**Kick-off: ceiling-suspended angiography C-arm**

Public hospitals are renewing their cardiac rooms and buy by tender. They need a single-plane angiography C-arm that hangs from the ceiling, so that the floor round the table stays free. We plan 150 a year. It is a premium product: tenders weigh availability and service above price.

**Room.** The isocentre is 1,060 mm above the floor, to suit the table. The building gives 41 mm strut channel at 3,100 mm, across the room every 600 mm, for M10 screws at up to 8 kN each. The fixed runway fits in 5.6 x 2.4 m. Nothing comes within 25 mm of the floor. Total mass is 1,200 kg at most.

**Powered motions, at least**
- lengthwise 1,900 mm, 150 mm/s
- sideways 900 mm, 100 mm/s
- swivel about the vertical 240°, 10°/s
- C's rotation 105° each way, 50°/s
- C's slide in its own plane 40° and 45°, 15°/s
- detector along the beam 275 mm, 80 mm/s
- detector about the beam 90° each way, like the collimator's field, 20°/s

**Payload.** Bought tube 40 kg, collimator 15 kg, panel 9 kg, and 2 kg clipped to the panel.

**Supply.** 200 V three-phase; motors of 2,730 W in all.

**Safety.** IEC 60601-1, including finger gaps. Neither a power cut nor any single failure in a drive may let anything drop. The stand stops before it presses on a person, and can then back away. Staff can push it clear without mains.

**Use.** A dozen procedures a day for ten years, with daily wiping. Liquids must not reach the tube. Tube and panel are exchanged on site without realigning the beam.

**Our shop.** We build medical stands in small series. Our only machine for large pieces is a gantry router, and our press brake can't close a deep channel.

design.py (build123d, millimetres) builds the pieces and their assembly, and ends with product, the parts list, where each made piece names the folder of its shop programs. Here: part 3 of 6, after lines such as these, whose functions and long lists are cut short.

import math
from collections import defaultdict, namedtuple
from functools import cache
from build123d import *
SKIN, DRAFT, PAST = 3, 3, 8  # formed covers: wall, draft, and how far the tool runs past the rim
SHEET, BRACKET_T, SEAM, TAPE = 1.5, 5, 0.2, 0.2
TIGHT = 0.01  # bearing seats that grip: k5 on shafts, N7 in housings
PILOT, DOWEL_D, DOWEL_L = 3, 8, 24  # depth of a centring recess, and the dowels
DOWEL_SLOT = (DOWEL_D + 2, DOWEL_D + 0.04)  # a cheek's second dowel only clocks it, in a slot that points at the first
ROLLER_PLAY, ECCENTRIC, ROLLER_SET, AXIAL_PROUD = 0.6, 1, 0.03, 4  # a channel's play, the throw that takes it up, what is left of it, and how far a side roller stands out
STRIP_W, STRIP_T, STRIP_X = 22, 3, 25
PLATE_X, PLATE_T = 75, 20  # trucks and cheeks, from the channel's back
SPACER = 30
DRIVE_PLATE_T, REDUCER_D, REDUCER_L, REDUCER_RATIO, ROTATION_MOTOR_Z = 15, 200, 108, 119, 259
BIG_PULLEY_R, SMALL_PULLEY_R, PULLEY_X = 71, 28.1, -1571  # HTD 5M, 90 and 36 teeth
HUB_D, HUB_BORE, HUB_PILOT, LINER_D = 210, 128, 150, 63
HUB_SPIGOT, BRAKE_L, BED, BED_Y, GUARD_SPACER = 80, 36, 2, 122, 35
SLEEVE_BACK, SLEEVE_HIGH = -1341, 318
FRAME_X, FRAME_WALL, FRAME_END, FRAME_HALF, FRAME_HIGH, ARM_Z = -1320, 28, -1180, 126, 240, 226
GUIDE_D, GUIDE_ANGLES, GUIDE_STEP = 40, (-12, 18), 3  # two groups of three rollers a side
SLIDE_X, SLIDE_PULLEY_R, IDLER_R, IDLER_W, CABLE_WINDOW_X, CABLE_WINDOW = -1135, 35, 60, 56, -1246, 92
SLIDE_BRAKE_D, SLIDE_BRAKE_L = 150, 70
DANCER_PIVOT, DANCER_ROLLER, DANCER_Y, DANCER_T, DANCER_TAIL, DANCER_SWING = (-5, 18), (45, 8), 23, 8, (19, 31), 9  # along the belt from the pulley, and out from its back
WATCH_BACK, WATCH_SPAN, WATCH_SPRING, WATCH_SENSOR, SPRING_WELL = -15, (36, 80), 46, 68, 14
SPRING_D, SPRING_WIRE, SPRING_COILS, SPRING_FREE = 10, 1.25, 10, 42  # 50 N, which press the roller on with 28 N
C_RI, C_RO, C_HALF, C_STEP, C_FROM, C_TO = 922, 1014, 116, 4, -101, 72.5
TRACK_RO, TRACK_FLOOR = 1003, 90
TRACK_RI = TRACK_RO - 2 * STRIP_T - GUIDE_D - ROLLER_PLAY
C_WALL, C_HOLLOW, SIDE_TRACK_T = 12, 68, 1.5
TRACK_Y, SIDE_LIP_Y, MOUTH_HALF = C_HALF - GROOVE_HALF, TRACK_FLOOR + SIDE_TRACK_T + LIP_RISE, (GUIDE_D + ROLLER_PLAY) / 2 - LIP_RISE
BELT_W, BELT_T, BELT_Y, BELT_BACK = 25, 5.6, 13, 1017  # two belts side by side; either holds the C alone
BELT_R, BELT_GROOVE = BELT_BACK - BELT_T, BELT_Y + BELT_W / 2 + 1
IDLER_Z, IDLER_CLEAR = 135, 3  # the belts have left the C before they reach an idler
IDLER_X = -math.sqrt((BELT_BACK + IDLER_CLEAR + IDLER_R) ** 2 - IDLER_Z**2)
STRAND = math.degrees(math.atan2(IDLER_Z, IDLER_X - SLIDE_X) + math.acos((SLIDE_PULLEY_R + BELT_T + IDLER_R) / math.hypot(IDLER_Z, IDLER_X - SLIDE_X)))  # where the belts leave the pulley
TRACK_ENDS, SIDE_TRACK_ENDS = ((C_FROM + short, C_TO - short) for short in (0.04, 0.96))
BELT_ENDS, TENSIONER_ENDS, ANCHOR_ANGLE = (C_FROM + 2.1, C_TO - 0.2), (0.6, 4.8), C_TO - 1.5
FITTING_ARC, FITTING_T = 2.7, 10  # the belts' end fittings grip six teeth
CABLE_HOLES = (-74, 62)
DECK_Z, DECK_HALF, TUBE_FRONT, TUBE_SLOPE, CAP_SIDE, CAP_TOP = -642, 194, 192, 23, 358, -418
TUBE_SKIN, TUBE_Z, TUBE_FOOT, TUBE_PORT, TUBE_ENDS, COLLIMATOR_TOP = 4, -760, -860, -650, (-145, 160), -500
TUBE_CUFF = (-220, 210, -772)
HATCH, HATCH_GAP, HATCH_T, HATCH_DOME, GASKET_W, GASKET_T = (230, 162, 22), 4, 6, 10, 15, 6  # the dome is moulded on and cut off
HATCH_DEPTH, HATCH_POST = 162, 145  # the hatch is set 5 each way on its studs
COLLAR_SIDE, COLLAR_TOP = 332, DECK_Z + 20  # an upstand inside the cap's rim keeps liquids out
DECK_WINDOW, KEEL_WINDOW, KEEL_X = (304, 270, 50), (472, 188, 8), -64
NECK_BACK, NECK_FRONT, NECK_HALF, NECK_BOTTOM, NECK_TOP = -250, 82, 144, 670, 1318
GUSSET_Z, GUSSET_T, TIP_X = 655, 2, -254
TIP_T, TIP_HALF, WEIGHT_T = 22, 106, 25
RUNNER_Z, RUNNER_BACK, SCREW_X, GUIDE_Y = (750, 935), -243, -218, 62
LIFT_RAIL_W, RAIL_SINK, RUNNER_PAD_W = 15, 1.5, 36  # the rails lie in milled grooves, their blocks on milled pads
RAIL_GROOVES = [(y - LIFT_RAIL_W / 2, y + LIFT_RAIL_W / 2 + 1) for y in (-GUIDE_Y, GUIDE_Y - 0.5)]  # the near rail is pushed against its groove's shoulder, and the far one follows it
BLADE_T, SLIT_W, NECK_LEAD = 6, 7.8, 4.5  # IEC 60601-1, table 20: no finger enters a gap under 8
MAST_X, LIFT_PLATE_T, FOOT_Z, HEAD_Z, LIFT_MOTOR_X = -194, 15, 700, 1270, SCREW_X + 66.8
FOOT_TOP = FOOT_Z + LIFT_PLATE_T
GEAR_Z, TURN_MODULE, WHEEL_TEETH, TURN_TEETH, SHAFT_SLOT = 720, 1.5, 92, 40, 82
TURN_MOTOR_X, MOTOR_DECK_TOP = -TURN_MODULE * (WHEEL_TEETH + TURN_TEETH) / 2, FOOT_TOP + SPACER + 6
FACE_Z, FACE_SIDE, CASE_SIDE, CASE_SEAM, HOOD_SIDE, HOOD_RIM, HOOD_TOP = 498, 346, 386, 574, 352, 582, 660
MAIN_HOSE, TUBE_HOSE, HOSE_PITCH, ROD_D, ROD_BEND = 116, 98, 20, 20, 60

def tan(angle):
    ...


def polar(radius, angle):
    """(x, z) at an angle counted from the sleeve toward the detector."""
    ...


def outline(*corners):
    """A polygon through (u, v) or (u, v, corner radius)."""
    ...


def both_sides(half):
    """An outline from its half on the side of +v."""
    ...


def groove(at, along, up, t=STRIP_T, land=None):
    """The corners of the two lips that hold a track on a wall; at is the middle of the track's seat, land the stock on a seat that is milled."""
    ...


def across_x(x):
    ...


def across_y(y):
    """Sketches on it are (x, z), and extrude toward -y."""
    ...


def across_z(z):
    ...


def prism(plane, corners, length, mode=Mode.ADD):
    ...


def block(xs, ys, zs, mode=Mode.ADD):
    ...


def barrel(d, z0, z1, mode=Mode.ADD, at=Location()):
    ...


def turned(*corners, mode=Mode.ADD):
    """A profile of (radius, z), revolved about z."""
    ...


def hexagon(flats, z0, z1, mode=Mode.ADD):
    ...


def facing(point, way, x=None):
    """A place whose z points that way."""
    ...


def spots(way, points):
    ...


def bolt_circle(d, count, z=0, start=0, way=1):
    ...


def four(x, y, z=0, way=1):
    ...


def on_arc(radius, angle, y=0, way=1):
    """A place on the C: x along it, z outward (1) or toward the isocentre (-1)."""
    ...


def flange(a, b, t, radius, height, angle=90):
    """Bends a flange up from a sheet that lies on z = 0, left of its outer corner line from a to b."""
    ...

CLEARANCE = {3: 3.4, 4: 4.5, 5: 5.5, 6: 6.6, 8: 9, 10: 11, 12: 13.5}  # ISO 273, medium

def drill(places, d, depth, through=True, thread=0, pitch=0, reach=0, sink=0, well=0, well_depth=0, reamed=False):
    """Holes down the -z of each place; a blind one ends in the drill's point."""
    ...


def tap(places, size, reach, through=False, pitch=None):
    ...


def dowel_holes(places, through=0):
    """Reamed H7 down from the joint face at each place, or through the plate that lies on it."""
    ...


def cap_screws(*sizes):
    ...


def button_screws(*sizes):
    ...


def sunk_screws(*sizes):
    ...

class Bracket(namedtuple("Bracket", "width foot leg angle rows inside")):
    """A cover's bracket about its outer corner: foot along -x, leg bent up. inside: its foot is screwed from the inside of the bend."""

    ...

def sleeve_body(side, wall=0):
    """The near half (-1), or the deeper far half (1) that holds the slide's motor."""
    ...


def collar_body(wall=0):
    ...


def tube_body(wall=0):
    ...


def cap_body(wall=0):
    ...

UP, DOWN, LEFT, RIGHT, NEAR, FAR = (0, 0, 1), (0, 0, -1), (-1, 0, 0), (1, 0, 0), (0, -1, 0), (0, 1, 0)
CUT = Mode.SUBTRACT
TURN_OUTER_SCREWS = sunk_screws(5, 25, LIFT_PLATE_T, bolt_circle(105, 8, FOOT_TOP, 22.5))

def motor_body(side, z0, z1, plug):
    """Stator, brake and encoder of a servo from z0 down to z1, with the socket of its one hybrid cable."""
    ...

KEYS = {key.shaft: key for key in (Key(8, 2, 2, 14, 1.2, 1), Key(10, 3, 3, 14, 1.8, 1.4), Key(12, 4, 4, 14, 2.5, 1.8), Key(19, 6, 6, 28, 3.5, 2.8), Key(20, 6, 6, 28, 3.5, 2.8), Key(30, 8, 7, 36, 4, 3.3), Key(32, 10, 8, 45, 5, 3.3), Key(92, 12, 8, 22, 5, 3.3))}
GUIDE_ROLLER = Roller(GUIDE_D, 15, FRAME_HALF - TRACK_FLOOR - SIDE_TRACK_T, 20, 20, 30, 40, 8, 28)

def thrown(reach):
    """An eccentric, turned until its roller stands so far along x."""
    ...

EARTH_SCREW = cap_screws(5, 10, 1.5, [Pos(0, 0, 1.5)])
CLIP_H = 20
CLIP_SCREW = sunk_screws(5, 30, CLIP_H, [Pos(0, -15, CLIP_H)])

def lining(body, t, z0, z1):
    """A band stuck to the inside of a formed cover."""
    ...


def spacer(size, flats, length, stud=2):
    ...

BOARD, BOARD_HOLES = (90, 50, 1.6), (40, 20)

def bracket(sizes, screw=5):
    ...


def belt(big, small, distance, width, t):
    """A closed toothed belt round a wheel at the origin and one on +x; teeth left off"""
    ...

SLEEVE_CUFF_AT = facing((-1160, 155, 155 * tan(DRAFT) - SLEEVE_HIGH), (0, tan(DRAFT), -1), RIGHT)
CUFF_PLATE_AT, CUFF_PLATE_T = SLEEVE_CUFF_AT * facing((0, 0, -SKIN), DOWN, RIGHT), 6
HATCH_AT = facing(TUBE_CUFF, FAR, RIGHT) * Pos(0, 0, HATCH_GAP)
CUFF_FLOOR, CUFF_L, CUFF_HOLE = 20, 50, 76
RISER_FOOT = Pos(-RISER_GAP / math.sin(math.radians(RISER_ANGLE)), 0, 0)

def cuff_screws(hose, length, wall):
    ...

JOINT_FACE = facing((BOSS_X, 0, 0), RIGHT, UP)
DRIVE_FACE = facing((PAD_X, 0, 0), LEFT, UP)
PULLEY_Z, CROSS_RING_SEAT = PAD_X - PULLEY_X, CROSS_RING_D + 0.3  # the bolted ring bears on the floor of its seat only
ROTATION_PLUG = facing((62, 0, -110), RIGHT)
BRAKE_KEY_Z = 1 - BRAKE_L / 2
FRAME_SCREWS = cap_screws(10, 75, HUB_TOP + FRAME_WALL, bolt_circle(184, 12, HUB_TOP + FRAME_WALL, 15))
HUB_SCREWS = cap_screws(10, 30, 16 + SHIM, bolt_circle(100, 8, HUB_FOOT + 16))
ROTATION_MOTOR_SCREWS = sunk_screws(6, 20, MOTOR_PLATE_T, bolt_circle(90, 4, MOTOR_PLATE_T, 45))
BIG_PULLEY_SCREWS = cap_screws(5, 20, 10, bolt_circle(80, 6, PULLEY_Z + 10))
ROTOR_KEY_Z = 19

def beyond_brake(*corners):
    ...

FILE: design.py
def make_reducer_input():
    with BuildPart() as shaft:
        beyond_brake((33.5, PULLEY_Z + BRAKE_L), (45.98, PULLEY_Z + BRAKE_L), (45.98, -20), (55, -20), (55, -45), (46, -45), (46, -59.5), (33.5, -59.5))
        KEYS[92].cut_seat(BRAKE_KEY_Z)
        BIG_PULLEY_SCREWS.tap()
    return shaft.part


def make_reducer_output():
    with BuildPart() as output:
        beyond_brake((32, -60), (86, -60), (86, -90), (80, -90), (80, -REDUCER_L), (HUB_SPIGOT / 2, -REDUCER_L), (HUB_SPIGOT / 2, 6 - REDUCER_L), (32, 6 - REDUCER_L))
        HUB_SCREWS.at(DRIVE_FACE.inverse() * JOINT_FACE).tap()
    return output.part


def make_rotation_motor():
    with BuildPart() as case:
        motor_body(80, 0, -160, ROTATION_PLUG)
        barrel(69.95, 0, 3)
        barrel(19.06, -100, 3, CUT)
        barrel(44.06, -80.05, -19.95, CUT)
        ROTATION_MOTOR_SCREWS.tap()
    return case.part


def make_rotation_rotor():
    with BuildPart() as rotor:
        barrel(18.98, -99, 35)
        barrel(44, -80, -20)
        KEYS[19].cut_seat(ROTOR_KEY_Z)
    return rotor.part


def make_reducer_pulley():
    with BuildPart() as pulley:
        turned((34, PULLEY_Z), (BIG_PULLEY_R, PULLEY_Z), (BIG_PULLEY_R, PULLEY_Z + 26), (58, PULLEY_Z + 26), (56, PULLEY_Z + 10, 3), (34, PULLEY_Z + 10))
        BIG_PULLEY_SCREWS.clear()
    return pulley.part


def make_motor_pulley():
    with BuildPart() as pulley:
        turned(*[(r, ROTOR_KEY_Z + z) for r, z in both_sides([(0, 12), (SMALL_PULLEY_R + 4, 12), (SMALL_PULLEY_R + 4, 11), (SMALL_PULLEY_R, 11)])])
        KEYS[19].cut_bore(0, 35)
        tap([facing((SMALL_PULLEY_R, 0, ROTOR_KEY_Z), RIGHT)], 6, 17, True)
    return pulley.part


def make_rotation_belt():
    return belt(BIG_PULLEY_R, SMALL_PULLEY_R, ROTATION_MOTOR_Z, 20, 3.6)


# ---------------------------------------------------------------- sleeve and slide drive

CHEEK_OUT = FRAME_HALF + PLATE_T
GUIDE_R = (TRACK_RI + TRACK_RO) / 2
SLIDE_AXIS = facing((SLIDE_X, 0, 0), FAR, LEFT)
IDLERS = [facing((IDLER_X, 0, way * IDLER_Z), FAR, LEFT) for way in (-1, 1)]
GEARBOX_SCREWS = cap_screws(8, 25, 8, four(53, 53, CHEEK_OUT + 8))
SLIDE_MOTOR_AT = facing((0, 0, CHEEK_OUT + 44), NEAR, RIGHT)
SLIDE_PLUG = facing((52, 0, -190), RIGHT)
SLIDE_KEYS, SLIDE_SHAFT = {30: 0, 20: CHEEK_OUT + 40}, (-FRAME_HALF - 12, -FRAME_HALF, -28, CHEEK_OUT - 1, CHEEK_OUT + 80)
SLIDE_PULLEY_SET = KEYS[30].set_screw(5, 12, 0)
SLIDE_PILOT, IDLER_PLAY = 60, 0.4
SLIDE_BRAKE_SCREWS = cap_screws(6, 30, PLATE_T, bolt_circle(134, 4, -CHEEK_OUT, 45, -1))
SLIDE_HUB_SCREWS = cap_screws(5, 70, 56, bolt_circle(52, 4, 28, 45))
SLIDE_BRAKE_PLUG, SLIDE_DISC_Z = Rot(0, 0, 50) * facing((SLIDE_BRAKE_D / 2 + 10, 0, -70), RIGHT), (20 - FRAME_HALF, 34 - FRAME_HALF)
WATCH_AT, WATCH_FRONT = SLIDE_AXIS * Rot(0, 0, 90 + STRAND) * Pos(0, SLIDE_PULLEY_R + BELT_T, 0), WATCH_BACK + PLATE_T
DANCERS = {name: (way, Pos(0, 0, way * DANCER_Y)) for name, way in (("near dancer", -1), ("far dancer", 1))}
DANCER_SPRING, SPRING_FITTED = facing((WATCH_FRONT - SPRING_WELL, WATCH_SPRING, 0), RIGHT), DANCER_TAIL[0] - WATCH_FRONT + SPRING_WELL
SPRING_GUIDE = cap_screws(5, 20, 0, [facing((DANCER_TAIL[1], WATCH_SPRING, 0), RIGHT)])
BELT_SENSORS = [place * facing((WATCH_BACK, WATCH_SENSOR, 0), LEFT) for _, place in DANCERS.values()]
WATCH_SCREWS = cap_screws(6, 35, PLATE_T, spots(UP, [(WATCH_BACK + PLATE_T / 2, y, CHEEK_OUT) for y in (WATCH_SPAN[0] + 9, WATCH_SPAN[1] - 9)]))
FORMERS, FORMER_T = [Rot(0, 0, 0), Rot(180, 0, 0)], 12
FORMER_SCREWS = cap_screws(8, 25, FORMER_T, spots(RIGHT, [(FRAME_END + FORMER_T, y, ARM_Z) for y in (-35, 35)]))
CUFF_PLATE_BACK = FRAME_END + FORMER_T - SLEEVE_CUFF_AT.position.X

CUFF_PLATE_SCREWS = cap_screws(8, 20, CUFF_PLATE_T, spots(RIGHT, [(CUFF_PLATE_BACK + CUFF_PLATE_T, y, 46) for y in (-136, -112)]))
SLEEVE_EARTH = facing((-1265, CHEEK_OUT, 170), FAR, DOWN)
SEAM_Z = -280
CHEEK_ENDS, GUARD_T = (GUIDE_ANGLES[0] - GUIDE_STEP - 1.6, GUIDE_ANGLES[-1] + GUIDE_STEP + 1.6), 6
GUARD_SCREWS = cap_screws(5, 14, GUARD_T, spots(UP, [(0, y, GUARD_T) for y in (-12, 12)]))
NOTCH_R, NOTCH_HALF = C_RO + 8, C_HALF + 4


def guide_seats(side):
    """The middle roller of a group guides the C sideways; of the eccentrics beside it, one is set against each track."""
    seat = lambda angle: Rot(0, angle, 0) * facing((-GUIDE_R, side * FRAME_HALF, 0), (0, -side, 0), RIGHT)
    return [seat(angle) for angle in GUIDE_ANGLES], [seat(angle + way * math.copysign(GUIDE_STEP, angle)) * thrown(way * (ROLLER_PLAY - ROLLER_SET) / 2) for angle in GUIDE_ANGLES for way in (-1, 1)]


def cheek_dowels(side):
    return spots((0, side, 0), [(FRAME_X + 16, side * FRAME_HALF, way * (ARM_Z - 4)) for way in (-1, 1)])


def dowel_slot(side):
    """The upper dowel's slot, on the cheek's inner face."""
    with BuildSketch(mode=Mode.PRIVATE) as slot:
        SlotOverall(*DOWEL_SLOT)
    return facing(cheek_dowels(side)[1].position, (0, side, 0), UP) * slot.face()


def guard_seats(side):
    return [Rot(0, angle, 0) * facing((-GUIDE_R, side * (FRAME_HALF + PLATE_T / 2), 0), way, (0, -side, 0)) for angle, way in zip(CHEEK_ENDS, (DOWN, UP))]


@cache
def make_channel_guard():
    """Closes the C's channel ahead of the rollers against fingers; at the end of the range the track stops' buffers are still 30 away."""
    half, reach = MOUTH_HALF - 1.5, FRAME_HALF + PLATE_T / 2 - SIDE_LIP_Y - 2
    with BuildPart() as guard:
        prism(Plane.XY, both_sides([(-PLATE_T / 2, half + 3, 3), (PLATE_T / 2, half + 3, 3), (PLATE_T / 2 + 6, half, 3), (reach, half, 2)]), GUARD_T)
        GUARD_SCREWS.clear()
    return guard.part


def sleeve_cheek_screws(side):
    points = [*[(FRAME_X + 13, z) for z in (-170, -60, 60, 170)], *[(x, way * ARM_Z) for x in (-1270, -1205) for way in (-1, 1)]]
    return cap_screws(10, 40, PLATE_T, spots((0, side, 0), [(x, side * CHEEK_OUT, z) for x, z in points]))


def axle_screws(side):
    return cap_screws(8, 35, PLATE_T, [facing((0, 0, side * CHEEK_OUT), (0, 0, side))])


def sleeve_cover_screws(side, ways=(-1, 1)):
    return button_screws(5, 12, SKIN, [facing((FRAME_END + FORMER_T / 2, side * 35, way * (SLEEVE_HIGH - 35 * tan(DRAFT))), (0, side * tan(DRAFT), way)) for way in ways])


def seam_screw(side):
    return button_screws(5, 12, SKIN, [facing((SLEEVE_BACK + 38 * tan(DRAFT), side * 38, SEAM_Z), (-1, side * tan(DRAFT), 0))])


def make_seam_block():
    back = SLEEVE_BACK + SKIN
    with BuildPart() as splice:
        prism(across_z(SEAM_Z - FORMER_T / 2), both_sides([(back, 0), (back + 50 * tan(DRAFT), 50, 2), (back + 22, 50, 4)]), FORMER_T)
        for side in (-1, 1):
            seam_screw(side).tap()
    return splice.part


def frame_body(stock=0):
    """The casting: a yoke with a boss for the hub's screws."""
    rise, end = tan(1.2), FRAME_END + stock
    half = [(FRAME_X - stock, FRAME_HIGH + stock * rise), (end, FRAME_HIGH - (end - FRAME_X) * rise), (end, 212 + (end - FRAME_X) * rise), (FRAME_X + 25, 212 + 25 * rise, 20)]
    with BuildPart(mode=Mode.PRIVATE) as frame:
        prism(across_y(FRAME_HALF + 2 * stock), both_sides(half), 2 * FRAME_HALF + 4 * stock)
        with BuildSketch(across_x(FRAME_X + 24)):
            Circle(110)
        extrude(amount=FRAME_WALL - 24 + stock, taper=20)
        if stock:
            prism(across_z(-300), both_sides([(FRAME_X - stock, FRAME_HALF + 2 * stock), (end, FRAME_HALF + stock)]), 600, Mode.INTERSECT)
    return frame.part


def make_sleeve_frame():
    with BuildPart() as frame:
        add(frame_body())
        barrel(HUB_PILOT, 0, 80, CUT, JOINT_FACE)
        drill([place * Rot(180, 0, 0) for place in FRAME_SCREWS.at(JOINT_FACE).below(FRAME_WALL)], 11, FRAME_WALL)
        for side in (-1, 1):
            sleeve_cheek_screws(side).tap()
            dowel_holes(cheek_dowels(side))
        FORMER_SCREWS.at(*FORMERS).tap()
    return frame.part


def sleeve_cheek(side, blank=False):
    low, high = CHEEK_ENDS
    with BuildPart() as cheek:
        plane = across_y(side * (FRAME_HALF + PLATE_T / 2) + PLATE_T / 2)
        prism(plane, [(FRAME_X, -FRAME_HIGH, 5), (-1120, -FRAME_HIGH, 40), (*polar(1040, low), 15), polar(900, low), polar(900, high), (*polar(1050, high), 15), (-1080, FRAME_HIGH, 40), (FRAME_X, FRAME_HIGH, 5)], PLATE_T)
        Cylinder(TRACK_RI - 1, 400, rotation=(90, 0, 0), mode=CUT)
        barrel(CABLE_WINDOW, -200, 200, CUT, facing((CABLE_WINDOW_X, 0, 0), FAR))
        barrel(36, -200, 200, CUT, SLIDE_AXIS)
        if not blank:
            GUIDE_ROLLER.holes(*guide_seats(side))
            dowel_holes(cheek_dowels(side)[:1], PLATE_T)
            extrude(dowel_slot(side), PLATE_T, dir=(0, side, 0), mode=CUT)
            GUARD_SCREWS.at(*guard_seats(side)).tap()
            sleeve_cheek_screws(side).clear()
            axle_screws(side).at(*IDLERS).clear()
            if side > 0:
                barrel(SLIDE_PILOT, CHEEK_OUT - PILOT - 1, CHEEK_OUT, CUT, SLIDE_AXIS)
                GEARBOX_SCREWS.at(SLIDE_AXIS).tap(PLATE_T)
                EARTH_SCREW.at(SLEEVE_EARTH).tap()
                WATCH_SCREWS.at(WATCH_AT).clear()
            else:
                barrel(42, *SLIDE_SHAFT[:2], CUT, SLIDE_AXIS)
                SLIDE_BRAKE_SCREWS.at(SLIDE_AXIS).clear()
    return cheek.part


def make_near_sleeve_cheek():
    return sleeve_cheek(-1)


def make_far_sleeve_cheek():
    return sleeve_cheek(1)


@cache
def make_cover_former():
    top = SLEEVE_HIGH - SKIN
    with BuildPart() as former:
        prism(across_x(FRAME_END), [(-55, 212, 4), (55, 212, 4), (55, top - 55 * tan(DRAFT), 4), (0, top), (-55, top - 55 * tan(DRAFT), 4)], FORMER_T)
        FORMER_SCREWS.clear()
        for side in (-1, 1):
            sleeve_cover_screws(side, [1]).tap()
        CUFF_PLATE_SCREWS.at(FORMERS[1] * CUFF_PLATE_AT).tap(FORMER_T)
    return former.part


def make_cuff_plate():
    """Takes the hose's pull from the sleeve's cuff to the frame."""
    half, end, flat = TUBE_HOSE / 2 + 11, -148, CUFF_PLATE_BACK + 2 * CUFF_PLATE_T
    with BuildPart() as plate:
        prism(Plane.XY, [(half, half, 10), (-half, half, 10), (-half, -half, 10), (flat, -half), (flat, end), (half, end, 10)], CUFF_PLATE_T)
        flange((CUFF_PLATE_BACK, -half - 10), (CUFF_PLATE_BACK, end), CUFF_PLATE_T, CUFF_PLATE_T, 60)
        barrel(CUFF_HOLE + 6, 0, CUFF_PLATE_T, CUT)
        cuff_screws(TUBE_HOSE, 16, 0).at(Rot(180, 0, 0)).tap(CUFF_PLATE_T)
        CUFF_PLATE_SCREWS.clear()
    return plate.part


def dancer_seat(point, way):
    """On the inner side of the near (-1) or far (1) dancer, facing outward."""
    return facing((*point, way * (DANCER_Y - DANCER_T / 2)), (0, 0, way))


def make_sensor_bar():
    """Carries a dancer, its spring and its sensor for each belt."""
    (low, high), lug, end, nose = WATCH_SPAN, DANCER_Y - DANCER_T / 2, -DANCER_Y - 12, DANCER_PIVOT[1] - 9
    with BuildPart() as bar:
        prism(across_x(WATCH_BACK), [(low, FRAME_HALF), (high, FRAME_HALF), (high, end, 3), (low, end, 3), (low, -lug), (nose, -lug, 2), (nose, lug, 2), (low, lug)], PLATE_T)
        for way, place in DANCERS.values():
            barrel(SPRING_D + 0.5, 0, SPRING_WELL, CUT, place * DANCER_SPRING)
            tap([dancer_seat(DANCER_PIVOT, way)], 6, 13)
        tap(BELT_SENSORS, 12, PLATE_T, True, 1)
        WATCH_SCREWS.tap()
    return bar.part


@cache
def make_belt_dancer():
    """A taut belt holds its tail before the sensor. Under 300 N the spring swings it away, until its horn meets the bar."""
    (near, far), (x, y), pivot = DANCER_TAIL, DANCER_ROLLER, Vector(DANCER_PIVOT)
    root, tip = (pivot + Vector(WATCH_BACK - pivot.X, up).rotate(Axis.Z, DANCER_SWING) for up in (11, 30))
    with BuildPart() as dancer:
        arm = [(tip.X - 9, y, 8), (near, y, 20), (x - 6, y - 6, 5), (x + 6, y - 6, 5), (x + 6, y + 6, 5), (far, root.Y, 8)]
        prism(across_z(-DANCER_T / 2), [*arm, (far, WATCH_SPAN[1], 3), (near, WATCH_SPAN[1], 1), (near, root.Y, 4), (root.X, root.Y, 2), (tip.X, tip.Y, 1), (tip.X - 9, tip.Y, 3)], DANCER_T)
        for point, d in ((DANCER_PIVOT, 8), (DANCER_ROLLER, 6)):
            drill([Pos(*point, DANCER_T / 2)], d, DANCER_T, reamed=True)
        SPRING_GUIDE.tap(far - near)
    return dancer.part


@cache
def make_dancer_roller():
    """Drawn as one piece"""
    r = DANCER_ROLLER[1] - 0.02
    with BuildPart() as roller:
        turned((0, -11.6), (r, -11.6, 0.5), (r, -0.6, 0.5), (6, -0.6), (6, 0), (2.99, 0), (2.99, DANCER_T), (3, DANCER_T), (3, 16), (0, 16))
        hexagon(4, -11.6, -8, CUT)
    return roller.part


@cache
def make_dancer_pivot():
    with BuildPart() as screw:
        turned((0, -11), (3, -11), (3, 0), (3.98, 0), (3.98, DANCER_T + 0.25), (6.5, DANCER_T + 0.25), (6.5, DANCER_T + 5.75, 0.5), (0, DANCER_T + 5.75))
        hexagon(4, DANCER_T + 2.5, DANCER_T + 6, CUT)
    return screw.part


@cache
def make_dancer_spring():
    return ring(SPRING_D - 2 * SPRING_WIRE, SPRING_D, 0, SPRING_FITTED)


def make_slide_brake():
    """Holds and reads the pulley itself, beyond motor, gearbox, shaft and keys: 1300 N m on the C."""
    (low, high), end = SLIDE_DISC_Z, SLIDE_BRAKE_L - FRAME_HALF
    with BuildPart() as case:
        turned((19, -FRAME_HALF), (SLIDE_BRAKE_D / 2, -FRAME_HALF), (SLIDE_BRAKE_D / 2, end, 3), (33.05, end), (33.05, high + 0.05), (60.05, high + 0.05), (60.05, low - 0.05), (19, low - 0.05))
        barrel(14, -12, 0, at=SLIDE_BRAKE_PLUG)
        SLIDE_BRAKE_SCREWS.tap()
    return case.part


def make_slide_brake_disc():
    low, high = SLIDE_DISC_Z
    with BuildPart() as disc:
        turned((17.53, low), (60, low), (60, high), (33, high), (33, SLIDE_SHAFT[2]), (17.53, SLIDE_SHAFT[2]))
        SLIDE_HUB_SCREWS.tap()
    return disc.part


def sleeve_cover(side):
    with BuildPart() as cover:
        add(sleeve_body(side))
        add(sleeve_body(side, SKIN), mode=CUT)
        Cylinder(NOTCH_R, 2 * NOTCH_HALF, rotation=(90, 0, 0), mode=CUT)
        barrel(HUB_D + 8, 0, 25, CUT, JOINT_FACE)
        sleeve_cover_screws(side, [1] if side > 0 else [-1, 1]).clear()
        seam_screw(side).clear()
        if side > 0:
            x, y, z = SLEEVE_CUFF_AT.position
            block((x - CUFF_HOLE / 2, x + CUFF_HOLE / 2), (0, y + CUFF_HOLE / 2), (z - 20, z + 20), CUT)  # a slot to the seam, so that the cover comes off past the cables
            cuff_screws(TUBE_HOSE, 16, SKIN).at(SLEEVE_CUFF_AT).clear(6)
    return cover.part


def make_near_sleeve_cover():
    return sleeve_cover(-1)


def make_far_sleeve_cover():
    return sleeve_cover(1)


def make_slot_filler():
    """Closes the far cover's slot; a screw holds one end, and the cuff the other."""
    half = CUFF_HOLE / 2 - 2 * SEAM
    with BuildPart() as filler:
        block((-half, half), (CUFF_HOLE / 4, SLEEVE_CUFF_AT.position.Y - SEAM), (-SKIN, 0))
        barrel(CUFF_HOLE, -SKIN, 0, CUT)
        sleeve_cover_screws(1, [-1]).at(SLEEVE_CUFF_AT.inverse()).clear()
    return filler.part


def make_slide_gearmotor():
    with BuildPart() as case:
        prism(across_z(CHEEK_OUT), both_sides([(-62, 62, 8), (62, 62, 8)]), 8)
        prism(across_z(CHEEK_OUT + 8), both_sides([(-45, 45, 10), (45, 45, 10)]), 72)
        with BuildPart(mode=Mode.PRIVATE) as motor:
            barrel(64, -70, -40)
            motor_body(60, -70, -220, SLIDE_PLUG)
        add(SLIDE_MOTOR_AT * motor.part)
        barrel(SLIDE_PILOT - 0.03, CHEEK_OUT - PILOT, CHEEK_OUT)
        barrel(35.06, CHEEK_OUT - PILOT, CHEEK_OUT + 80, CUT)
        barrel(66.06, CHEEK_OUT + 24.95, CHEEK_OUT + 55.05, CUT)
        GEARBOX_SCREWS.clear()
    return case.part


def make_slide_gearmotor_hub():
    with BuildPart() as hub:
        barrel(35, CHEEK_OUT + 1, CHEEK_OUT + 80)
        barrel(66, CHEEK_OUT + 25, CHEEK_OUT + 55)
        KEYS[20].cut_bore(CHEEK_OUT, CHEEK_OUT + 80)
    return hub.part


def make_slide_shaft():
    a, b, c, d, e = SLIDE_SHAFT
    with BuildPart() as shaft:
        turned((0, a), (9.5, a), (10 + TIGHT / 2, a + 0.5), (10 + TIGHT / 2, b), (12.5, b), (17.5, b + 5), (17.5, c), (14.98, c), (14.98, d - 8), (9.98, d), (9.98, e - 1), (9, e), (0, e))
        for size, z in SLIDE_KEYS.items():
            KEYS[size].cut_seat(z)
    return shaft.part


def make_slide_pulley():
    with BuildPart() as pulley:
        turned(*both_sides([(0, 28), (SLIDE_PULLEY_R + 4, 28), (SLIDE_PULLEY_R + 4, BELT_GROOVE), (SLIDE_PULLEY_R, BELT_GROOVE)]))
        KEYS[30].cut_bore(-28, 28)
        tap([facing((SLIDE_PULLEY_R, 0, 0), RIGHT)], 5, 17, True)
        SLIDE_HUB_SCREWS.clear()
    return pulley.part


@cache
def make_idler():
    half, seat = IDLER_W / 2, (42 - TIGHT) / 2
    with BuildPart() as idler:
        turned(*both_sides([(18, half - 12), (seat, half - 12), (seat, half - 0.5), (21.5, half), (IDLER_R - 1, half), (IDLER_R, half - 1)]))
    return idler.part


@cache
def make_idler_axle():
    with BuildPart() as axle:
        turned(*both_sides([(0, FRAME_HALF), (9.5, FRAME_HALF), (9.98, FRAME_HALF - 0.5)]))
        for side in (-1, 1):
            axle_screws(side).tap()
    return axle.part


def ring(bore, d, z0, z1):
    with BuildPart() as tube:
        barrel(d, z0, z1)
        barrel(bore, z0, z1, CUT)
    return tube.part


def sealed_ring(lip, bore, d, width):
    with BuildPart() as outer:
        turned((lip / 2, 0.3), (bore / 2, 0.3), (bore / 2, 0), (d / 2, 0), (d / 2, width), (bore / 2, width), (bore / 2, width - 0.3), (lip / 2, width - 0.3))
    return outer.part


@cache
def make_idler_spacer():
    """Short enough never to clamp the bearings."""
    return ring(21, 25, 0, FRAME_HALF - IDLER_W / 2 - IDLER_PLAY)


@cache
def make_large_bearing_inner():
    return ring(20, 27, 0, 12)


@cache
def make_large_bearing_outer():
    return sealed_ring(27.06, 35, 42, 12)


def make_belt_loop():
    """The stretch of a slide belt that leaves the C on a tangent, and runs round both idlers and the pulley."""
    centre = Vector(IDLER_X, IDLER_Z)
    leaves = -math.degrees(math.asin(IDLER_Z / centre.length) + math.acos((BELT_BACK + IDLER_R) / centre.length))
    with BuildPart() as loop:
        with BuildSketch(across_y(BELT_W / 2)):
            with BuildLine():
                for way in (-1, 1):
                    ends = []
                    for radius in (IDLER_R + 0.02, IDLER_R + BELT_T - 0.02):
                        arc = [centre + Vector(radius, 0).rotate(Axis.Z, angle) for angle in (STRAND - 180, -40, leaves)]
                        points = [(p.X, way * p.Y) for p in (*arc, arc[2] + Vector(0, 45).rotate(Axis.Z, leaves))]
                        ThreePointArc(*points[:3])
                        Line(*points[2:])
                        wrap = [Vector(SLIDE_X, 0) + Vector(SLIDE_PULLEY_R + BELT_T + IDLER_R - radius, 0).rotate(Axis.Z, angle) for angle in (way * STRAND, 180, -STRAND)]
                        Line(points[0], wrap[0])
                        if way > 0:
                            ThreePointArc(*wrap)
                        ends.append(points[3])
                    Line(*ends)
            make_face()
            Circle(BELT_BACK + 0.05, mode=CUT)
        extrude(amount=BELT_W, dir=NEAR)
    return loop.part


# ---------------------------------------------------------------- C

C_END_HOLES = [(radius, way * y) for radius, y in ((941, 88), (986, 79)) for way in (-1, 1)]
TIP_SCREWS = cap_screws(10, 35, 14, [Rot(0, C_TO, 0) * facing((-radius, y, 14), UP) for radius, y in C_END_HOLES])
END_PLATE_SCREWS = sunk_screws(8, 25, 10, spots(DOWN, [(-radius, y, -10) for radius, y in C_END_HOLES]))
TRACK_STOP_L, TRACK_BUFFER_X = 24, -5  # the end plate and the tip bracket back the stops
C_ENDS = [(Rot(0, angle, 0), way, side) for angle, way in ((C_FROM, 1), (C_TO, -1)) for side in (-1, 1)]
TRACK_STOPS = [end * facing((-GUIDE_R, side * SIDE_LIP_Y, way * (TRACK_STOP_L / 2 + SEAM)), (0, side, 0), RIGHT) for end, way, side in C_ENDS]
TRACK_BUFFERS = [end * facing((TRACK_BUFFER_X - GUIDE_R, side * (SIDE_LIP_Y + 10), way * (TRACK_STOP_L + SEAM)), (0, 0, way)) for end, way, side in C_ENDS]
TRACK_STOP_SCREWS = sunk_screws(6, 40, 20 + SIDE_LIP_Y - TRACK_FLOOR, [Pos(6, 0, 20)])
BELTS = [Pos(0, way * BELT_Y, 0) for way in (1, -1)]
ANCHORS = [Rot(0, ANCHOR_ANGLE, 0) * Rot(turn, 0, 0) for turn in (0, 180)]
ANCHOR_SCREWS = sunk_screws(6, 20, FITTING_T, [on_arc(C_RO + FITTING_T, angle, 34) for angle in (-0.7, 0.7)])
TENSION_SCREW = cap_screws(6, 35, 10 + BELT_BACK * tan(TENSIONER_ENDS[0]), [facing((-BELT_BACK, 0, -10), DOWN)])  # it draws its belt to 800 N
C_CONNECTOR_AT, C_GROMMET_AT = (on_arc(C_RI - 0.15, angle, 0, -1) for angle in CABLE_HOLES)
C_CONNECTOR_SCREWS = cap_screws(5, 40, 28, spots(UP, [(0, y, 28) for y in (-20, 40)]))
TUBE_COVER_SCREWS = button_screws(5, 16, TUBE_SKIN, [on_arc(C_RI - TUBE_SKIN, -90 + angle, y, -1) for angle in (-7, 7) for y in (-103, 103)])
CRADLE_Y, CRADLE_X, CRADLE_HALF, FOOT_X = 78, 135, 152, 105
CRADLES = [Pos(0, way * CRADLE_Y, 0) for way in (-1, 1)]
CRADLE_WASHERS, CRADLE_DOWEL = spots(UP, [(way * CRADLE_X, 0, TUBE_FOOT) for way in (-1, 1)]), Pos(FOOT_X - 20, 0, TUBE_FOOT)
CRADLE_SCREWS = cap_screws(10, 75, TUBE_FOOT + 2.5 + math.sqrt(C_RI**2 - CRADLE_X**2), [place * Pos(0, 0, 2.5) for place in CRADLE_WASHERS])
TUBE_SCREWS = cap_screws(10, 30, 12, spots(UP, [(way * FOOT_X, 0, TUBE_FOOT + 12) for way in (-1, 1)]))


def c_section(stock=0):
    """An extrusion with one chamber, a roller channel with three track grooves in each side, and a groove for the belts."""
    channel = [
        *groove((-TRACK_RI, TRACK_Y), (0, -1), (-1, 0), land=stock)[1:-2], (MOUTH_HALF - GUIDE_R, TRACK_FLOOR, 1),
        *groove((-GUIDE_R, TRACK_FLOOR), (-1, 0), (0, 1), SIDE_TRACK_T, stock),
        (-MOUTH_HALF - GUIDE_R, TRACK_FLOOR, 1), *groove((-TRACK_RO, TRACK_Y), (0, 1), (1, 0), land=stock)[2:-1],
    ]
    side = [(-C_RI, C_HALF - C_STEP, 1), (-C_RI - 16, C_HALF - C_STEP, 2), (-C_RI - 20, C_HALF, 2), *channel, (-C_RO, C_HALF, 4), (-C_RO, BELT_GROOVE + 1), (-BELT_R, BELT_GROOVE)]
    chamber = both_sides([(-C_RI - C_WALL, C_HOLLOW, 8), (-C_RO + C_WALL, C_HOLLOW, 8)])
    return Face(outline(*both_sides(side)).outer_wire(), [outline(*chamber).outer_wire()])


def make_c_beam():
    with BuildPart() as beam:
        revolve(Rot(0, C_FROM, 0) * c_section(), Axis.Y, C_TO - C_FROM)
        TIP_SCREWS.tap()
        END_PLATE_SCREWS.at(Rot(0, C_FROM, 0)).tap()
        TRACK_STOP_SCREWS.at(*TRACK_STOPS).tap(TRACK_FLOOR - C_HOLLOW)
        ANCHOR_SCREWS.at(*ANCHORS).tap(C_WALL + 1)
        C_CONNECTOR_SCREWS.at(C_CONNECTOR_AT).tap(C_WALL + 1)
        TUBE_COVER_SCREWS.tap()
        CRADLE_SCREWS.at(*CRADLES).tap()
        drill([on_arc(C_RI, angle, 0, -1) for angle in CABLE_HOLES], 25, C_WALL + 1)
    return beam.part


def band(radius, t, width, ends):
    with BuildPart(mode=Mode.PRIVATE) as arc:
        with BuildSketch(Plane.XY.rotated((0, ends[0], 0))):
            with Locations((-radius - t / 2, 0)):
                Rectangle(t, width)
        revolve(axis=Axis.Y, revolution_arc=ends[1] - ends[0])
    return arc.part


@cache
def make_inner_track():
    return band(TRACK_RI, STRIP_T, STRIP_W, TRACK_ENDS)


@cache
def make_outer_track():
    return band(TRACK_RO - STRIP_T, STRIP_T, STRIP_W, TRACK_ENDS)


@cache
def make_side_track():
    return band(GUIDE_R - STRIP_W / 2, STRIP_W, SIDE_TRACK_T, SIDE_TRACK_ENDS)


@cache
def make_slide_belt():
    """Drawn unbroken and without teeth, though the sleeve lifts it off the C between the idlers"""
    return band(BELT_R, BELT_T, BELT_W, BELT_ENDS)


@cache
def make_track_stop():
    with BuildPart() as stop:
        prism(Plane.XY, both_sides([(0.5 - MOUTH_HALF, TRACK_STOP_L / 2, 2), (MOUTH_HALF - 0.5, TRACK_STOP_L / 2, 2)]), 20)
        tap([facing((TRACK_BUFFER_X, TRACK_STOP_L / 2, 10), FAR)], 6, TRACK_STOP_L, True)
        TRACK_STOP_SCREWS.clear(depth=20)
    return stop.part


@cache
def make_belt_anchor():
    """Its toothed jaws, which grip the belt's end, are drawn as one saddle"""
    top, edge = -C_RO - FITTING_T, BELT_Y + BELT_W / 2
    with BuildPart() as fitting:
        with BuildSketch(Plane.XY.rotated((0, -FITTING_ARC / 2, 0))):
            add(outline((top, edge - BELT_W), (top, 43, 1), (-C_RO, 43), (-C_RO, edge), (-BELT_BACK, edge), (-BELT_BACK, edge - BELT_W)))
        revolve(axis=Axis.Y, revolution_arc=FITTING_ARC)
        ANCHOR_SCREWS.clear()
    return fitting.part


@cache
def make_belt_tensioner():
    """The same jaws, with a screw in line with the belt."""
    with BuildPart() as fitting:
        add(band(BELT_R, 2 * BELT_T, BELT_W, TENSIONER_ENDS))
        add(band(BELT_R, BELT_T, BELT_W, (TENSIONER_ENDS[1] - FITTING_ARC, TENSIONER_ENDS[1] + 1)), mode=CUT)
        TENSION_SCREW.tap(27)
    return fitting.part


def make_c_connector():
    """Parts the leads that are laid in the C from those that come down the hose."""
    with BuildPart() as connector:
        prism(Plane.XY, [(-18, -28, 4), (18, -28, 4), (18, 65, 2), (-18, 65, 2)], C_CONNECTOR_SCREWS.grip)
        C_CONNECTOR_SCREWS.clear()
    return connector.part


def make_c_end_plate():
    with BuildPart() as plate:
        prism(across_z(-10), both_sides([(-C_RO - 14, 45, 5), (-C_RO, 52, 5), (-C_RO, C_HALF, 4), (-C_RI - 1, C_HALF, 4)]), 10)
        END_PLATE_SCREWS.clear()
        TENSION_SCREW.at(*BELTS).clear(depth=10)
    return plate.part


# ---------------------------------------------------------------- tube and collimator

COLLIMATOR_SCREWS = cap_screws(6, 20, 10, four(126, 60, TUBE_PORT + 10))
TUBE_HEAD = HATCH_AT * Pos(0, 0, -HATCH_DEPTH)  # the face that the lines plug into, straight in from the hatch
TUBE_SOCKETS = {"anode": (37, -18, 40), "cathode": (-37, -18, 40), "coolant in": (-26, 37, 20), "coolant out": (-50, 37, 20), "anode drive": (-2, 37, 20)}  # x, y and diameter; the first two to IEC 60526
HATCH_POSTS, HATCH_STUD, PLUG_H = four(70, 47), 60, 28
HATCH_NUTS = [[place * side for place in HATCH_POSTS] for side in (Rot(180, 0, 0), Pos(0, 0, HATCH_T))]
TUBE_EARTH = TUBE_HEAD * Pos(20, 37, 0)
COLLIMATOR_PLUG, TUBE_BOARD = facing((-70, 120, -600), DOWN), facing((20, 120, -555), FAR, LEFT)
CAP_BAND_Z, CASE_BAND_Z = (-600, -482), (FACE_Z + 10, FACE_Z + 36)
CAP_BRACKET = Bracket(90, 84, 44, 87, (-30, 30), False)
CAP_CORNER_Z = COLLIMATOR_TOP + BRACKET_T
CAP_CORNER = CAP_SIDE / 2 - SKIN / math.cos(math.radians(3)) - (CAP_CORNER_Z - DECK_Z - 6) * tan(3)
CAP_BRACKETS = [Rot(0, 0, angle) * facing((CAP_CORNER, 0, CAP_CORNER_Z), DOWN, RIGHT) for angle in (0, 90)]


@cache
def make_tube_cradle():
    """Is set 3 each way along and across the C, until the beam meets the isocentre; its dowel gives that setting to every new tube."""
    with BuildPart() as cradle:
        prism(across_y(12.5), [(-CRADLE_HALF, TUBE_FOOT, 2), (CRADLE_HALF, TUBE_FOOT, 2), (CRADLE_HALF, -C_RO), (-CRADLE_HALF, -C_RO)], 25)
        Cylinder(C_RI, 100, rotation=(90, 0, 0), mode=Mode.INTERSECT)
        drill(CRADLE_WASHERS, 16, 55)
        TUBE_SCREWS.tap()
        dowel_holes([CRADLE_DOWEL])
    return cradle.part


def make_x_ray_tube():
    a, b = TUBE_ENDS
    axis = facing((0, 0, TUBE_Z), RIGHT, UP)
    with BuildPart() as tube:
        revolve(axis * (Plane.XZ * outline((0, a), (60, a), (60, -100), (86, -80), (86, 80), (60, 100), (60, b, 6), (0, b))), Axis((0, 0, TUBE_Z), RIGHT))
        block((-FOOT_X - 11, FOOT_X + 11), (-90, 90), (TUBE_FOOT, TUBE_FOOT + 12))
        block((-70, 70), (-50, 50), (TUBE_FOOT, TUBE_PORT))
        block((-140, 140), (-68, 68), (TUBE_PORT - 20, TUBE_PORT))
        prism(Plane(TUBE_HEAD), both_sides([(-78, 55, 6), (78, 55, 6)]), -135)
        for x, y, d in TUBE_SOCKETS.values():
            barrel(d, 0, PLUG_H, at=TUBE_HEAD * Pos(x, y, 0))
        for name in ("anode", "cathode"):
            barrel(70, 0, 12, at=TUBE_HEAD * Pos(*TUBE_SOCKETS[name][:2], 0))
        barrel(50, TUBE_PORT - 20, TUBE_PORT, CUT)
        TUBE_SCREWS.at(*CRADLES).clear()
        for place in CRADLES:
            barrel(DOWEL_D + 0.04, 0, 12, CUT, place * CRADLE_DOWEL)
        COLLIMATOR_SCREWS.tap()
        tap([TUBE_HEAD * place for place in HATCH_POSTS], 8, 18)
        EARTH_SCREW.at(TUBE_EARTH).tap()
    return tube.part


def make_tube_hatch():
    """Stands on four posts from the tube, which take the hose's pull, between nuts that are set to the cover's rim once the tube is aligned. Behind it every line unplugs."""
    with BuildPart() as hatch:
        with BuildSketch():
            RectangleRounded(*HATCH)
            Circle(CUFF_HOLE / 2 + 3, mode=CUT)
            with Locations(RISER_FOOT):
                Circle(ROD_D / 2 + 0.15, mode=CUT)
        extrude(amount=HATCH_T)
        cuff_screws(TUBE_HOSE, 12, 0).at(Pos(0, 0, HATCH_T)).tap(HATCH_T)
        drill(HATCH_NUTS[1], CLEARANCE[8], HATCH_T)
    return hatch.part


@cache
def make_hatch_post():
    return spacer(8, 13, HATCH_POST)


@cache
def make_hatch_stud():
    with BuildPart() as stud:
        barrel(8, -HATCH_STUD, 0)
    return stud.part


def make_hatch_gasket():  # the hatch's nuts squeeze it by a third on the cover's rim
    length, width, corner = HATCH
    with BuildPart() as gasket:
        with BuildSketch():
            RectangleRounded(length, width, corner)
            RectangleRounded(length - 2 * GASKET_W, width - 2 * GASKET_W, corner - GASKET_W, mode=CUT)
        extrude(amount=-GASKET_T)
    return gasket.part


def make_cap_gasket():  # drawn as squeezed between the cap and the upstand
    with BuildPart() as gasket:
        add(cap_body(SKIN))
        add(collar_body(), mode=CUT)
        block((-CAP_SIDE, CAP_SIDE), (-CAP_SIDE, CAP_SIDE), (DECK_Z + 6, DECK_Z + 14), Mode.INTERSECT)
    return gasket.part


def make_collimator():
    """Its shutters turn inside it, behind a round port, in step with the detector."""
    with BuildPart() as collimator:
        block((-140, 140), (-80, 80), (TUBE_PORT, TUBE_PORT + 10))
        prism(across_z(TUBE_PORT + 10), both_sides([(-110, 110, 20), (110, 110, 20)]), COLLIMATOR_TOP - TUBE_PORT - 10)
        barrel(160, COLLIMATOR_TOP, COLLIMATOR_TOP + 60)
        barrel(116, COLLIMATOR_TOP + 50, COLLIMATOR_TOP + 60, CUT)
        barrel(22, -24, 0, at=COLLIMATOR_PLUG)
        COLLIMATOR_SCREWS.clear()
        CAP_BRACKET.feet().at(*CAP_BRACKETS).tap()
        tap([TUBE_BOARD * place for place in four(*BOARD_HOLES, -10)], 3, 8)
    return collimator.part


def make_cap_electrode():
    """Senses a body beside the cap; it is cut away at the brackets."""
    with BuildPart() as foil:
        lining(cap_body, 1, *CAP_BAND_Z)
        with Locations(*CAP_BRACKETS):
            Box(40, CAP_BRACKET.width + 10, 120, align=(Align.CENTER, Align.CENTER, Align.MIN), mode=CUT)
    return foil.part


def make_proximity_electrode():
    """Lies under the cap's crown, round the beam, and senses a body through it."""
    with BuildPart() as mat:
        with BuildSketch(across_z(CAP_TOP - SKIN)):
            RectangleRounded(200, 200, 26)
            Rectangle(120, 120, mode=CUT)
        extrude(amount=-4)
    return mat.part

def make_tube_cover():
    with BuildPart() as cover:
        add(tube_body())
        add(tube_body(TUBE_SKIN), mode=CUT)
        with BuildSketch(across_z(COLLAR_TOP + 1)):
            RectangleRounded(*DECK_WINDOW)
        extrude(amount=-8, mode=CUT)
        with BuildSketch(across_z(TUBE_FOOT)):
            with Locations((KEEL_X, 0)):
                RectangleRounded(*KEEL_WINDOW)
        extrude(amount=-70, mode=CUT)
        split(bisect_by=across_y(TUBE_CUFF[1]))
        drill([place * Rot(180, 0, 0) for place in TUBE_COVER_SCREWS.below(TUBE_SKIN)], 5.5, TUBE_SKIN)
    return cover.part


def make_collimator_cap():
    with BuildPart() as cap:
        add(cap_body())
        add(cap_body(SKIN), mode=CUT)
        CAP_BRACKET.cover().at(*CAP_BRACKETS).clear()
    return cap.part


@cache
def make_cap_bracket():
    return bracket(CAP_BRACKET)


# ---------------------------------------------------------------- detector lift

TIP_BACK, GUSSET_FLOOR, MAST_FRONT, BLADE_Y = TIP_X - TIP_T, GUSSET_Z + GUSSET_T, MAST_X + LIFT_PLATE_T, TIP_HALF + BLADE_T / 2
BLADES = [facing((0, way * TIP_HALF, sum(RUNNER_Z) / 2), (0, way, 0), RIGHT) for way in (-1, 1)]
BLADE_SCREWS = sunk_screws(6, 20, BLADE_T, spots(UP, [(TIP_X - TIP_T / 2, y, BLADE_T) for y in (-78, -30, 30, 78)]))
RUNNER_SCREWS = cap_screws(8, 25, BLADE_T, spots(UP, [((RUNNER_BACK + SCREW_X) / 2, y, BLADE_T) for y in (-60, 0, 60)]))
CABLE_GUIDES, CABLE_GUIDE_H = [Pos(RUNNER_BACK, way * BLADE_Y, RUNNER_Z[0]) for way in (-1, 1)], 23
CABLE_GUIDE_SCREWS = [cap_screws(4, 25, 18, spots(DOWN, [(x, way * 9, -18) for x in (6, 17)])) for way in (1, -1)]
CHAIN_ENDS_Z, CHAIN_TOP = (805, 935), 1005  # of the lift's energy chains, whose bends roll up by half the stroke
RUNNER_CLIPS, MAST_CLIPS = ([facing((x, way * BLADE_Y, z), RIGHT, (0, 0, -way)) for way in (-1, 1)] for x, z in zip((SCREW_X, MAST_FRONT + SPACER), CHAIN_ENDS_Z))
MAST_SPACERS = CLIP_SCREW.at(*MAST_CLIPS).below(CLIP_H + SPACER)
LIFT_BRAKE_Z, LIFT_BRAKE_H = HEAD_Z + LIFT_PLATE_T, 24
LIFT_BRAKE_KEY_Z = LIFT_BRAKE_Z + LIFT_BRAKE_H / 2
LIFT_BRAKE_SCREWS, LIFT_BRAKE_PLUG = cap_screws(4, 25, 17, bolt_circle(46, 3, LIFT_BRAKE_Z + 17)), facing((0, -38, LIFT_BRAKE_KEY_Z), NEAR)
WEIGHTS = [Pos(TIP_BACK - WEIGHT_T * k, 0, GUSSET_FLOOR) for k in (1, 2, 3)]
WEIGHT_SCREWS = cap_screws(10, 90, 3 * WEIGHT_T, spots(LEFT, [(0, y, 70) for y in (-45, 45)]))
GUSSET_SCREWS = [button_screws(5, 12, GUSSET_T, spots(DOWN, [(x, y, -GUSSET_T) for y in (-60, 60)])) for x in (WEIGHT_T / 2, WEIGHT_T + TIP_T / 2)]
GUIDES = [Pos(MAST_X + RAIL_SINK, y, 0) for y in (-GUIDE_Y, GUIDE_Y)]
GUIDE_SCREWS = cap_screws(4, 20, 9.5, spots(LEFT, [(-9.5, 0, 752 + 60 * k) for k in range(9)]))
BLOCKS = [Pos(0, 0, z) for z in (RUNNER_Z[0] + 32, RUNNER_Z[1] - 32)]
BLOCK_SCREWS = cap_screws(4, 25, 20.5, spots(LEFT, [(SCREW_X - MAST_X - 20.5, y, z) for y in (-13, 13) for z in (-13, 13)]))
SCREW_AT, LIFT_MOTOR_AT, TURN_MOTOR_AT = Pos(SCREW_X, 0, 0), Pos(LIFT_MOTOR_X, 0, 0), Pos(TURN_MOTOR_X, 0, 0)
NUT_SCREWS = cap_screws(4, 20, 10, four(9.5, 16.5, RUNNER_Z[1] + 10))
MAST_SCREWS = {way: cap_screws(6, 30, LIFT_PLATE_T, spots((0, 0, way), [(MAST_X + LIFT_PLATE_T / 2, y, z) for y in (-80, -42, 42, 80)])) for way, z in ((-1, FOOT_Z), (1, HEAD_Z + LIFT_PLATE_T))}
LIFT_BUFFERS = {way: facing((-231, 70, z), (0, 0, -way)) for way, z in ((-1, FOOT_TOP), (1, HEAD_Z))}
PANEL_X = NECK_BACK + 2
BACK_PANEL_SCREWS = {way: button_screws(4, 10, 2, spots(LEFT, [(NECK_BACK, y, z + LIFT_PLATE_T / 2) for y in (-126, -45, 45, 126)])) for way, z in ((-1, FOOT_Z), (1, HEAD_Z))}
NECK_SCREWS = button_screws(5, 12, SKIN, spots(RIGHT, [(NECK_FRONT, y, FOOT_Z + LIFT_PLATE_T / 2) for y in (-70, 70)]))
NECK_BRACKET = Bracket(50, 66, 34, 90 + DRAFT, (-14, 14), True)
NECK_BRACKET_AT = facing((MAST_FRONT, 0, NECK_TOP - (MAST_FRONT - NECK_BACK) * tan(DRAFT) - SKIN), RIGHT, UP)
NECK_BOARD = facing((MAST_FRONT + 10, 0, 1080), RIGHT, FAR)
MAST_EARTH = facing((MAST_FRONT, -30, 895), RIGHT, NEAR)
DECK_SPACERS = spots(UP, [(x, y, FOOT_TOP) for x in (LIFT_MOTOR_X, TURN_MOTOR_X) for y in (-42, 42)])
DECK_SCREWS = cap_screws(5, 16, 6, [Pos(0, 0, SPACER + 6) * place for place in DECK_SPACERS])
SERVO_SCREWS = cap_screws(4, 10, 4, bolt_circle(46, 2, MOTOR_DECK_TOP + 4, 45))
SERVO_PLUGS = spots(FAR, [(0, 30, MOTOR_DECK_TOP + z) for z in (84, 102)])  # power with brake, and encoder
SMALL_KEY_Z, HUB_R = GEAR_Z + 14, {8: 10, 10: 12, 12: 13}  # by shaft: lift motor, turn motor and ball screw
HUB_TAPS = {shaft: facing((radius, 0, GEAR_Z + 18), RIGHT) for shaft, radius in HUB_R.items()}
HUB_SETS = {shaft: KEYS[shaft].set_screw(4, 5, place.position.Z) for shaft, place in HUB_TAPS.items()}
WHEEL_SCREWS = sunk_screws(4, 20, 10, bolt_circle(38, 4, GEAR_Z + 10, 45))  # their cones centre the wheel


def tip_section():
    top, inner = polar(C_RO, C_TO), polar(C_RI, C_TO)
    return across_y(TIP_HALF) * outline((TIP_X, GUSSET_FLOOR, 1), (TIP_X, top[1] + 14, 3), (*top, 1), inner, (TIP_BACK, inner[1] - 10), (TIP_BACK, GUSSET_FLOOR, 1))


def make_tip_bracket():
    with BuildPart() as tip:
        extrude(tip_section(), 2 * TIP_HALF, dir=NEAR)
        for seat in TIP_SCREWS.seats:
            TIP_SCREWS._replace(seats=[seat]).clear(well=round((TIP_X - seat.position.X) / math.sin(math.radians(C_TO))))
        BLADE_SCREWS.at(*BLADES).tap()
        WEIGHT_SCREWS.at(WEIGHTS[-1]).tap(TIP_T)
        GUSSET_SCREWS[1].at(WEIGHTS[0]).tap()
    return tip.part


@cache
def make_trim_weight():
    """Balances the tube about the rotation axis."""
    with BuildPart() as weight:
        prism(Plane.YZ, [(-85, 0, 4), (85, 0, 4), (85, 140, 4), (-85, 140, 4)], WEIGHT_T)
        WEIGHT_SCREWS.clear(depth=WEIGHT_T)
        GUSSET_SCREWS[0].tap()
    return weight.part


def gusset_cover(side):
    """In two halves, since the brake can't close so deep a channel"""
    root, flat = -math.sqrt((C_RI - 1) ** 2 - (GUSSET_Z + 14) ** 2), C_HALF - 2 * GUSSET_T
    with BuildPart() as cover:
        block((root, TIP_X), (side * SEAM, side * flat), (0, GUSSET_T))
        flange(*[(x, side * C_HALF) for x in (TIP_X, root)[::side]], GUSSET_T, GUSSET_T, 240)
        with Locations((0, 0, -GUSSET_Z)):
            Cylinder(C_RI - 1, 400, rotation=(90, 0, 0), mode=Mode.INTERSECT)
        block((root - 11, root), (side * SEAM, side * (flat - 3)), (0, GUSSET_T))
        for screws, weight in zip(GUSSET_SCREWS, WEIGHTS[::-2]):
            drill([seat for seat in screws.at(Pos(0, 0, -GUSSET_Z) * weight).seats if seat.position.Y * side > 0], CLEARANCE[5], GUSSET_T)
    return cover.part


def make_near_gusset_cover():
    return gusset_cover(-1)


def make_far_gusset_cover():
    return gusset_cover(1)


def runner_section(stock=0):
    pad = [(x, GUIDE_Y + y) for x, y in both_sides([(SCREW_X, RUNNER_PAD_W / 2), (SCREW_X + RAIL_SINK + stock, RUNNER_PAD_W / 2)])]
    half = [(RUNNER_BACK, TIP_HALF, 1), (SCREW_X, TIP_HALF, 1), *pad, (SCREW_X, 27, 3), (SCREW_X + 22, 27, 3)]
    return across_z(RUNNER_Z[0]) * Face(outline(*both_sides(half)).outer_wire(), [Wire.make_circle(14.3, Plane((SCREW_X, 0, 0)))])


def make_lift_runner():
    with BuildPart() as runner:
        extrude(runner_section(), RUNNER_Z[1] - RUNNER_Z[0], dir=UP)
        RUNNER_SCREWS.at(*BLADES).tap()
        BLOCK_SCREWS.at(*BLOCKS).at(*GUIDES).clear(well=4.5 + RAIL_SINK)
        NUT_SCREWS.at(SCREW_AT).tap()
        CLIP_SCREW.at(*RUNNER_CLIPS).tap()
        for screws, place in zip(CABLE_GUIDE_SCREWS, CABLE_GUIDES):
            screws.at(place).tap()
    return runner.part


@cache
def make_runner_blade():
    """Carries the runner through a slit of the back panel; in its slots the detector is squared to the beam."""
    half = (RUNNER_Z[1] - RUNNER_Z[0]) / 2
    with BuildPart() as blade:
        with BuildSketch():
            add(outline(*both_sides([(TIP_BACK, half, 2), (SCREW_X, half, 2)])))
            with Locations(*[(seat.position.X, seat.position.Y) for seat in RUNNER_SCREWS.seats]):
                SlotCenterToCenter(3, CLEARANCE[8], mode=CUT)
        extrude(amount=BLADE_T)
        BLADE_SCREWS.clear()
    return blade.part


@cache
def make_cable_guide():
    """Leads four cables through the slit, under the blade, so that the panel's edges never touch them."""
    half = NECK_LEAD / 2 + 0.1
    with BuildPart() as guide:
        prism(Plane.XY, both_sides([(TIP_X - RUNNER_BACK + 2, half + 1), (0, half + 1, 1), (0, 15, 2), (23, 15, 2)]), -CABLE_GUIDE_H)
        block((-20, 30), (-half, half), (2 - CABLE_GUIDE_H, 0), CUT)
        for screws in CABLE_GUIDE_SCREWS:
            screws.clear(well=CABLE_GUIDE_H - screws.grip)
    return guide.part


def mast_blank(stock=0):
    foot, head = FOOT_TOP - stock, HEAD_Z + stock
    ear = CHAIN_ENDS_Z[1]
    half = [(28, FOOT_TOP + 32, 8), (28, foot), (90, foot), (90, ear - 20, 5), (102, ear - 8, 5), (102, ear + 8, 5), (90, ear + 20, 5), (90, head)]
    with BuildPart(mode=Mode.PRIVATE) as mast:
        prism(across_x(MAST_X), [*half, *[(-y, z, *r) for y, z, *r in half[::-1]]], LIFT_PLATE_T)
    return mast.part


def make_lift_mast():
    with BuildPart() as mast:
        add(mast_blank())
        tap(MAST_SPACERS, 5, LIFT_PLATE_T, True)
        for sides in RAIL_GROOVES:
            block((MAST_X, MAST_X + RAIL_SINK), sides, (FOOT_TOP, HEAD_Z), CUT)
        GUIDE_SCREWS.at(*GUIDES).tap(LIFT_PLATE_T - RAIL_SINK)
        for screws in MAST_SCREWS.values():
            screws.tap()
        NECK_BRACKET.feet().at(NECK_BRACKET_AT).tap(LIFT_PLATE_T)
        EARTH_SCREW.at(MAST_EARTH).tap(LIFT_PLATE_T)
        tap([NECK_BOARD * place for place in four(*BOARD_HOLES, -10)], 3, 8)
    return mast.part


def lift_end(way, blank=False):
    """The head (1) or foot (-1) plate of the lift, each with a seat for the ball screw's bearing."""
    z, face = (HEAD_Z, HEAD_Z) if way > 0 else (FOOT_Z, FOOT_TOP)
    with BuildPart() as plate:
        prism(across_z(z), both_sides([(PANEL_X, 134, 2), (MAST_FRONT, 134, 5), *[(NECK_FRONT - SKIN, 92, 10)] * (way < 0)]), LIFT_PLATE_T)
        barrel(24, z, z + LIFT_PLATE_T, CUT, SCREW_AT)
        if way < 0:
            barrel(84, z, FOOT_TOP, CUT)
        if not blank:
            barrel(28 - TIGHT * (way > 0), face, face + way * 8, CUT, SCREW_AT)  # H7 in the foot: screw and bearing lift out of it for a new belt
            MAST_SCREWS[way].clear()
            BACK_PANEL_SCREWS[way].tap()
            tap([LIFT_BUFFERS[way]], 8, LIFT_PLATE_T, True)
            if way < 0:
                TURN_OUTER_SCREWS.clear()
                NECK_SCREWS.tap()
                tap(DECK_SPACERS, 5, LIFT_PLATE_T, True)
            else:
                LIFT_BRAKE_SCREWS.at(SCREW_AT).tap(LIFT_PLATE_T)
    return plate.part


def make_lift_head():
    return lift_end(1)


def make_lift_foot():
    return lift_end(-1)


@cache
def make_motor_deck():
    """One for each small motor; it slides 2.5 each way, to tension the belt or set the mesh."""
    with BuildPart() as deck:
        with BuildSketch(across_z(MOTOR_DECK_TOP)):
            RectangleRounded(46, 106, 5)
            Circle(15.15, mode=CUT)
            with Locations(*[(0, place.position.Y) for place in DECK_SPACERS[:2]]):
                SlotCenterToCenter(5, 6, mode=CUT)
        extrude(amount=-6)
        SERVO_SCREWS.tap(6)
    return deck.part
